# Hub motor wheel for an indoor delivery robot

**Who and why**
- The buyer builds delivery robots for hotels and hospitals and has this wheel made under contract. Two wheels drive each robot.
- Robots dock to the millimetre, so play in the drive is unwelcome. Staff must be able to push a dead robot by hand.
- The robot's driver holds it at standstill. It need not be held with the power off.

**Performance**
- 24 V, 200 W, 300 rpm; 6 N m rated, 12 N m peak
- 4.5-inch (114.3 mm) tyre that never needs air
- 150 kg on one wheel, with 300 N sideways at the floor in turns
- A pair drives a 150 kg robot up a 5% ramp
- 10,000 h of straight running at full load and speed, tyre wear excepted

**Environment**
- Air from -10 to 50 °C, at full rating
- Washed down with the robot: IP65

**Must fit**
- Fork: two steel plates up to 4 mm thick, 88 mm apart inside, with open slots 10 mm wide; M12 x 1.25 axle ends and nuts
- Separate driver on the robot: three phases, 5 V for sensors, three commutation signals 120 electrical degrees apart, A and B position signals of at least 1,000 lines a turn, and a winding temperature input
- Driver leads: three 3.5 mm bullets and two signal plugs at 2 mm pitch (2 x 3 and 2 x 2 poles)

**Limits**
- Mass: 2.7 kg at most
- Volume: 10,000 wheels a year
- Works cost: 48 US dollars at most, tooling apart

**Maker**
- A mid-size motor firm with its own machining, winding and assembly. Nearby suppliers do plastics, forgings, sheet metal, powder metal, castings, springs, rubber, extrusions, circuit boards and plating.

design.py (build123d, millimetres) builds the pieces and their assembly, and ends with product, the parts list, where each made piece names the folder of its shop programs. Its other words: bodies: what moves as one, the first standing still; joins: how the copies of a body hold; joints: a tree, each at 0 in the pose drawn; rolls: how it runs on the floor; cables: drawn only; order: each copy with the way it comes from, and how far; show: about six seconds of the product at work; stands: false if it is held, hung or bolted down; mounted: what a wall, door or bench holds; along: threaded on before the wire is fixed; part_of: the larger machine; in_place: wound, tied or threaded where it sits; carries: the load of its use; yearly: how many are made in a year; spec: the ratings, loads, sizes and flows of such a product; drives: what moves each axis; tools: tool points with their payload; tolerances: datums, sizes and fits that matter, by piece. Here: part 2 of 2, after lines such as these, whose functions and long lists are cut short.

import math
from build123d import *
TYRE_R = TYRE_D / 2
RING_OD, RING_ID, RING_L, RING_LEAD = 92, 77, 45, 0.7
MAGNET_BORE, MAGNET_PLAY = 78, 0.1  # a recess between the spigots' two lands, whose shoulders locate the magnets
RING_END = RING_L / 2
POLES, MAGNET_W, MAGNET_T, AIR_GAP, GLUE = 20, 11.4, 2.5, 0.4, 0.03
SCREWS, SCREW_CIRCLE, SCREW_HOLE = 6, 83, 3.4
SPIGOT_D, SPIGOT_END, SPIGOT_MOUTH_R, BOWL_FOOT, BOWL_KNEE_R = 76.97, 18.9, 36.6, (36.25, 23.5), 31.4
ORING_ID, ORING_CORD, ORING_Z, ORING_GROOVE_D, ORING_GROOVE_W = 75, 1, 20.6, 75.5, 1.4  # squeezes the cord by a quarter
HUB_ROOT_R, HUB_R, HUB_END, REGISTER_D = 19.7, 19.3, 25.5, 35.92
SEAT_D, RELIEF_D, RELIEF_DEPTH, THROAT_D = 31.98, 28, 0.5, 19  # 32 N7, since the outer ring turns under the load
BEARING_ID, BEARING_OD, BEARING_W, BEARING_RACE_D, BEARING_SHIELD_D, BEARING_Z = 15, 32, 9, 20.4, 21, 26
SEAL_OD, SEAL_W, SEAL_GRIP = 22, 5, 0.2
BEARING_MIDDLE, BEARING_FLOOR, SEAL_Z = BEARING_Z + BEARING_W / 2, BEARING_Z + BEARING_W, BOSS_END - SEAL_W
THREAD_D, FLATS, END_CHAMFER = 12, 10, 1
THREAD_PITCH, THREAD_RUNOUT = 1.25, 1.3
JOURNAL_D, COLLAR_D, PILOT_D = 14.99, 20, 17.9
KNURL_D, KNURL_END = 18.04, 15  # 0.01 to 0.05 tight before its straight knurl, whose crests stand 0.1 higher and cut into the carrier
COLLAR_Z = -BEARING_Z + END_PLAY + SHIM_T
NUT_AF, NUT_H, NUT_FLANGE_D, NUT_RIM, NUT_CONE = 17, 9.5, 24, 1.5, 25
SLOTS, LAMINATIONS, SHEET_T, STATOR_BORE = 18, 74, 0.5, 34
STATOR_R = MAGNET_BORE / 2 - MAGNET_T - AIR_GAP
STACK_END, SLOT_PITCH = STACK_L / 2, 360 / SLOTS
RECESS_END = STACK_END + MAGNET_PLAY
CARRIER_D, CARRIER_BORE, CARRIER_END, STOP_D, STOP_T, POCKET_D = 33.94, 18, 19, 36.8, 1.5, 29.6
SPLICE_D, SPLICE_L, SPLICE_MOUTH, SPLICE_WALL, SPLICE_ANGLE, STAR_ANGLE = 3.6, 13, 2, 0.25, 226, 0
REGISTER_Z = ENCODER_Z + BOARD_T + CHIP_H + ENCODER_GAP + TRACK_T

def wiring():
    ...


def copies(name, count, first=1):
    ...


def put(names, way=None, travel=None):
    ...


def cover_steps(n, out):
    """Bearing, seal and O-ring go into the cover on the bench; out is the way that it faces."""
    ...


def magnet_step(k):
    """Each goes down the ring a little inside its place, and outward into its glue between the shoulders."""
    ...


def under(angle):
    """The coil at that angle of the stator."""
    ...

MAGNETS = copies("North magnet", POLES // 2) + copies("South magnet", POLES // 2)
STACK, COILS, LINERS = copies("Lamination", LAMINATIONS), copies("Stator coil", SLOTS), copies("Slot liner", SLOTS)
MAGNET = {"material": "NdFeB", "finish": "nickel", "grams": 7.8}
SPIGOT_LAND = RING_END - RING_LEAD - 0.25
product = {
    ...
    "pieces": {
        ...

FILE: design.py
        "Stator coil": {"bought": "enamelled copper wire 0.63 mm class 200, 18 turns of three wires wound on the tooth", "material": "copper", "finish": "copper", "grams": 14.2},
        "Slot liner": {"bought": "pre-creased slot insulation, aramid laminate NHN 0.2, class H", "finish": "#f0ead8 plastic", "grams": 0.25},
        "North magnet": {"bought": "arc magnet N48SH 37 x 11.4 x 2.5, width and thickness -0.03, north inside", **MAGNET},
        "South magnet": {"bought": "arc magnet N48SH 37 x 11.4 x 2.5, width and thickness -0.03, south inside", **MAGNET},
        "Hall sensor": {"bought": "Hall latch SS41F, 5 V", "finish": "black plastic", "grams": 0.1},
        "Thermistor": {"bought": "NTC thermistor 100k, glass bead 1.4 x 4, 250 C, leads in PTFE", "finish": "#b5562a plastic", "grams": 0.05},
        "Encoder ring": {"bought": "magnetic encoder ring 45 x 36 x 2.7 +-0.05, 32 pole pairs, bonded ferrite on steel", "finish": "#3a302c plastic", "grams": 8},
        "Bearing outer ring": {"bought": "BEARING 6002"},
        "Bearing inner ring": {"bought": "BEARING 6002"},
        "Shim": {"bought": "shim ring DIN 988 15 x 21 x 0.5", "material": "spring steel", "finish": "steel", "grams": 0.65},
        "Lip seal": {"bought": "radial shaft seal TC 15x22x5 NBR", "material": "rubber NBR", "finish": "black rubber", "grams": 2},
        "O-ring": {"bought": "ORING 75x1", "material": "rubber NBR"},
        "Cover screw": {"bought": "ISO4762 M3x10", "material": "stainless steel 304", "finish": "stainless steel"},
        "Spring washer": {"bought": "DIN 7980 spring washer 3, stainless", "material": "stainless spring steel 301", "finish": "stainless steel", "grams": 0.13},
        "Axle nut": {"bought": "serrated flange nut M12x1.25, 17 across flats, zinc plated", "material": "steel C45", "finish": "zinc steel", "grams": 14,
                     "threads": [{"male": False, "d": THREAD_D, "pitch": THREAD_PITCH, "from": [0, 0, THREAD_RUNOUT], "to": [0, 0, NUT_H]}]},
        "Spacer": {"bought": "round spacer 4 x 2.2 x 3.5, brass", "material": "brass C360", "finish": "brass", "grams": 0.26},
        "Board screw, thread lock": {"bought": "ISO7045 M2x10", "finish": "zinc steel"},
        "Splice": {"bought": "butt crimp splice 1.5 to 2.5 mm2, crimped and soldered, in a silicone-glass sleeve", "finish": "#efe9dc plastic", "grams": 0.5},
        "Cable tie": {"bought": "cable tie 2.5 x 100, ETFE, 170 C", "finish": "white plastic", "grams": 0.3},
        "Cable sleeve": {"bought": "silicone sealing sleeve 6 x 7 x 12", "material": "silicone", "finish": "black rubber", "grams": 0.15},
        "Ferrule": {"bought": "cable crimp ferrule 6 x 18, nickel-plated brass", "material": "brass C260", "finish": "nickel", "grams": 1.1},
        "Shrink sleeve": {"bought": "adhesive-lined heat-shrink sleeve 9/3", "finish": "black rubber", "grams": 0.2},
        "Breakout boot": {"bought": "adhesive-lined heat-shrink sleeve 12/4", "finish": "black rubber", "grams": 0.3},
        "Phase plug": {"bought": "bullet plug 3.5 mm, 40 A, in its insulating sleeve", "finish": "#e0b020 plastic", "grams": 0.9},
        "Hall plug": {"bought": "signal plug DF11, 2 x 3 poles, keyed", "finish": "black plastic", "grams": 0.4},
        "Encoder plug": {"bought": "signal plug DF11, 2 x 2 poles, keyed", "finish": "black plastic", "grams": 0.3},
    },
    "bodies": {
        "stator": ["Axle-1"],
        "wheel": ["Rotor ring-1", "Tyre-1", "Encoder ring-1", *MAGNETS, *copies("Cover screw", 2 * SCREWS), *copies("Spring washer", 2 * SCREWS),
                  *[copy for name in ("Cover", "Bearing outer ring", "Lip seal", "O-ring") for copy in copies(name, 2)]],
    },
    "joins": [
        ["Tyre-1", "Rotor ring-1", "overmould"],
        *[[magnet, "Rotor ring-1", "glue"] for magnet in MAGNETS],
        *[[f"{name}-{n}", f"Cover-{n}", "press"] for name in ("Bearing outer ring", "Lip seal") for n in (1, 2)],  # the bearings also take retaining compound, against creep when warm
        ["Encoder ring-1", "Cover-1", "glue"],
        ["Stator carrier-1", "Axle-1", "press"],
        *[[sheet, above, "crimp"] for sheet, above in zip(STACK, STACK[1:])],  # the die clinches each sheet's pegs into the next one's pits
        *[[sheet, "Stator carrier-1", "glue"] for sheet in STACK],  # the pack is keyed, and bonded with retaining compound
        *[[coil, f"End insulator-{n}", "tie"] for coil in COILS for n in (1, 2)],  # wound round both
        *[[liner, coil, "glue"] for liner, coil in zip(LINERS, COILS)],  # the winding's varnish
        *[[splice, under(angle + 12), "glue"] for splice, angle in zip(copies("Splice", 4), (*[SPLICE_ANGLE] * 3, STAR_ANGLE))],  # bedded in silicone
        *[["Thermistor-1", under(angle), "glue"] for angle in (-1, 1)],  # heat-conducting epoxy
        ["Cable tie-1", "Axle-1", "tie"],
        ["Hall board-1", "End insulator-2", "glue"], ["Insulating pad-1", "Hall board-1", "glue"],
        *[[sensor, "Hall board-1", "solder"] for sensor in copies("Hall sensor", 3)],  # their cases are also set in the notches with epoxy
        ["Cable sleeve-1", "Axle-1", "press"], ["Ferrule-1", "Axle-1", "glue"], ["Shrink sleeve-1", "Ferrule-1", "glue"],
    ],
    "joints": [{"name": "wheel", "type": "hinge", "on": "stator", "moves": "wheel", "at": [0, 0, TYRE_R], "axis": [1, 0, 0]}],
    "drives": [{"joint": "wheel", "by": ["Stator coil-1", "Rotor ring-1"], "rated": 6, "peak": 12, "speed": 1800, "brake": False}],
    "rolls": {"along": [0, -1, 0], "wheels": [["wheel", "Tyre-1"]], "driven_by": "wheel"},
    # Axle and bearings bear the 150 kg on one wheel; it takes a pair of wheels to drive it up a 5% slope, at 2.9 N m each
    "tools": [{"on": "Axle-1", "at": [0, 0, TYRE_R], "payload_kg": 150}],
    "carries": [{"on": ["Tyre-1"], "newtons": 1470, "way": [0, 0, 1]}],
    # Supply: the host's 24 V battery feeds, through its fuse and its stop button's contactor, a servo driver in a box of its own.
    # Motor rail: the driver's three phases, 24 V, 9.3 A rated and 20 A peak (28 A in one pole at a stall): three 40 A plugs,
    # three 1.5 mm2 cores, splices, sleeved leads, coils, sleeved links, star point.
    # Sensor rail: the driver's 5 V, 60 mA: a pair of cores from the Hall plug and from the encoder plug, each to its board.
    # Hall latches U, V, W and the thermistor in the winding: Hall board, four cores, Hall plug, the driver's commutation and temperature inputs.
    # Encoder A and B (1280 lines): encoder board, two cores, encoder plug, the driver's encoder input. There is no brake.
    "cables": wiring(),
    "order": [
        {"group": "rotor", "steps": [put("Rotor ring-1"), {"put": ["Tyre-1"], "in_place": "poured"}, *[magnet_step(k) for k in range(POLES)]]},
        {"group": "plain cover", "steps": [*cover_steps(1, 1), put("Encoder ring-1", -1, 12)]},
        {"group": "cable cover", "steps": cover_steps(2, -1)},
        {"group": "wired axle", "steps": [put("Axle-1"), put("Cable sleeve-1", -1, 22), put("Ferrule-1", -1, 10), put("Shrink sleeve-1", -1, 5)]},
        {"group": "Hall unit", "steps": [put("Hall board-1"), put("Insulating pad-1", 1, 5), put(copies("Hall sensor", 3), -1, 12)]},
        {"group": "core", "steps": [put(STACK[0]), *[put(sheet, 1, 2) for sheet in STACK[1:]]]},  # one a stroke, in the die: it comes out as a pack
        {"group": "stator", "steps": [
            put("Stator carrier-1"), put("@core", 1, 42),
            put("End insulator-1", 1, 8), put("End insulator-2", -1, 8), put(LINERS, 1, 45), *[{"put": [coil], "in_place": "wound"} for coil in COILS],
            put("Splice-4", 1, 15), put("Thermistor-1", -1, 8),  # then the winding is varnished and tested
            put("@wired axle", -1, 85), *[put(splice, -1, 15) for splice in copies("Splice", 3)],  # crimped in the open above the coil heads, and laid down on them
            put("@Hall unit", -1, 50), {"put": ["Cable tie-1"], "in_place": "tied"},
            put(copies("Spacer", 3), 1, 10), put("Encoder board-1", 1, 40), put(copies("Board screw, thread lock", 3), 1, 14)]},
        put("@rotor"), put("@plain cover", 1, 10), put(copies("Spring washer", SCREWS), 1, 5), put(copies("Cover screw", SCREWS), 1, 12),
        put("@stator", -1, 85), put("Shim-1", -1, 65),  # chosen by the height of the axle's collar above the ring's open face
        put("@cable cover", -1, 70), put(copies("Spring washer", SCREWS, 7), -1, 5), put(copies("Cover screw", SCREWS, 7), -1, 12),
        put("Axle nut-1", 1, 15), put("Axle nut-2", -1, 45),  # as shipped, with no fork between
        {"put": ["Breakout boot-1"], "from": [0, -1, 0], "travel": 20},
        {"put": [*copies("Phase plug", 3), "Encoder plug-1", "Hall plug-1"], "from": [0, -1, 0], "travel": 20},
    ],
    "show": [{"move": {"wheel": 180}, "seconds": 1.7}, {"move": {"wheel": -180}, "seconds": 2.8}, {"move": {"wheel": 0}, "seconds": 1.7}],
    # The diameters hold the air gap, the fits and the O-rings' squeeze; the faces hold the shim's room (0.43 to 0.91) and the encoder's gap.
    "tolerances": {
        "Cover": {"general": "ISO 2768-mK", "datums": [[0, SCREW_CIRCLE / 2, RING_END], [SPIGOT_D / 2, 0, SPIGOT_LAND]], "features": [
            {"at": [SPIGOT_D / 2, 0, SPIGOT_LAND], "size": "h7", "ra": 1.6},
            {"at": [ORING_GROOVE_D / 2, 0, ORING_Z], "size": "h8", "position": 0.03, "ra": 1.6},
            {"at": [SEAT_D / 2, 0, BEARING_MIDDLE], "size": "JS7", "position": 0.03, "ra": 0.8},
            {"at": [SEAL_OD / 2, 0, SEAL_Z + SEAL_W / 2], "size": "H8", "ra": 1.6},
            {"at": [REGISTER_D / 2, 0, REGISTER_Z - 1], "size": "js9", "position": 0.08},
            {"at": [(SEAT_D + RELIEF_D) / 4, 0, BEARING_FLOOR], "place": 0.03},
            {"at": [REGISTER_D / 4 + HUB_R / 2, 0, REGISTER_Z], "place": 0.03},
            {"at": [SPIGOT_MOUTH_R + 0.7, 0, SPIGOT_END], "place": 0.1}]},
        "Rotor ring": {"general": "ISO 2768-mK", "datums": [[0, SCREW_CIRCLE / 2, RING_END], [RING_ID / 2, 0, ORING_Z]], "features": [
            *[{"at": [RING_ID / 2, 0, side * ORING_Z], "size": "H7", "ra": 1.6} for side in (1, -1)],
            {"at": [MAGNET_BORE / 2, 0, 0], "size": "H8", "position": 0.03},
            {"at": [0, SCREW_CIRCLE / 2, -RING_END], "place": 0.03},
            *[{"at": [(RING_ID + MAGNET_BORE) / 4, 0, side * RECESS_END], "place": 0.05} for side in (1, -1)]]},
        "Axle": {"general": "ISO 2768-mK", "datums": [[JOURNAL_D / 2 + 0.6, 0, BEARING_Z], [JOURNAL_D / 2, 0, BEARING_MIDDLE]], "features": [
            *[{"at": [JOURNAL_D / 2, 0, side * BEARING_MIDDLE], "size": "js6", "position": 0.02, "ra": 0.4} for side in (1, -1)],
            {"at": [KNURL_D / 2, 0, KNURL_END / 2], "size": "js7", "position": 0.03},
            *[{"at": [-(KNURL_D + COLLAR_D) / 4, 0, z], "place": 0.03} for z in (0, COLLAR_Z)]]},
        "Stator carrier": {"general": "ISO 2768-mK", "datums": [[CARRIER_BORE / 2 + 1.5, 0, 0], [CARRIER_BORE / 2, 0, KNURL_END / 2]], "features": [
            {"at": [CARRIER_BORE / 2, 0, KNURL_END / 2], "size": "H7", "ra": 1.6},
            {"at": [CARRIER_D / 2, 0, 0], "size": "js7", "position": 0.03},
            {"at": [CARRIER_BORE / 2 + 1.5, 0, CARRIER_END], "place": 0.03},
            {"at": [(CARRIER_D + STOP_D) / 4, 0, -STACK_END], "place": 0.05}]},
        "Lamination": {"general": "ISO 2768-mK", "features": [
            {"at": [0, STATOR_BORE / 2, SHEET_T / 2], "size": [-0.035, 0.035]},
            {"at": [0, STATOR_R, SHEET_T / 2], "size": [-0.045, 0.045], "position": 0.07}]},
    },
    "spec": {"grams": 2400, "volts": 24, "watts": 200, "ip": 65, "rpm": 300, "use": "vehicle", "celsius": [-10, 50], "mates": [["Axle-1", "M12x1.25"]],
             "loads": [{"joint": "wheel", "newton_metres": 12}]},
}
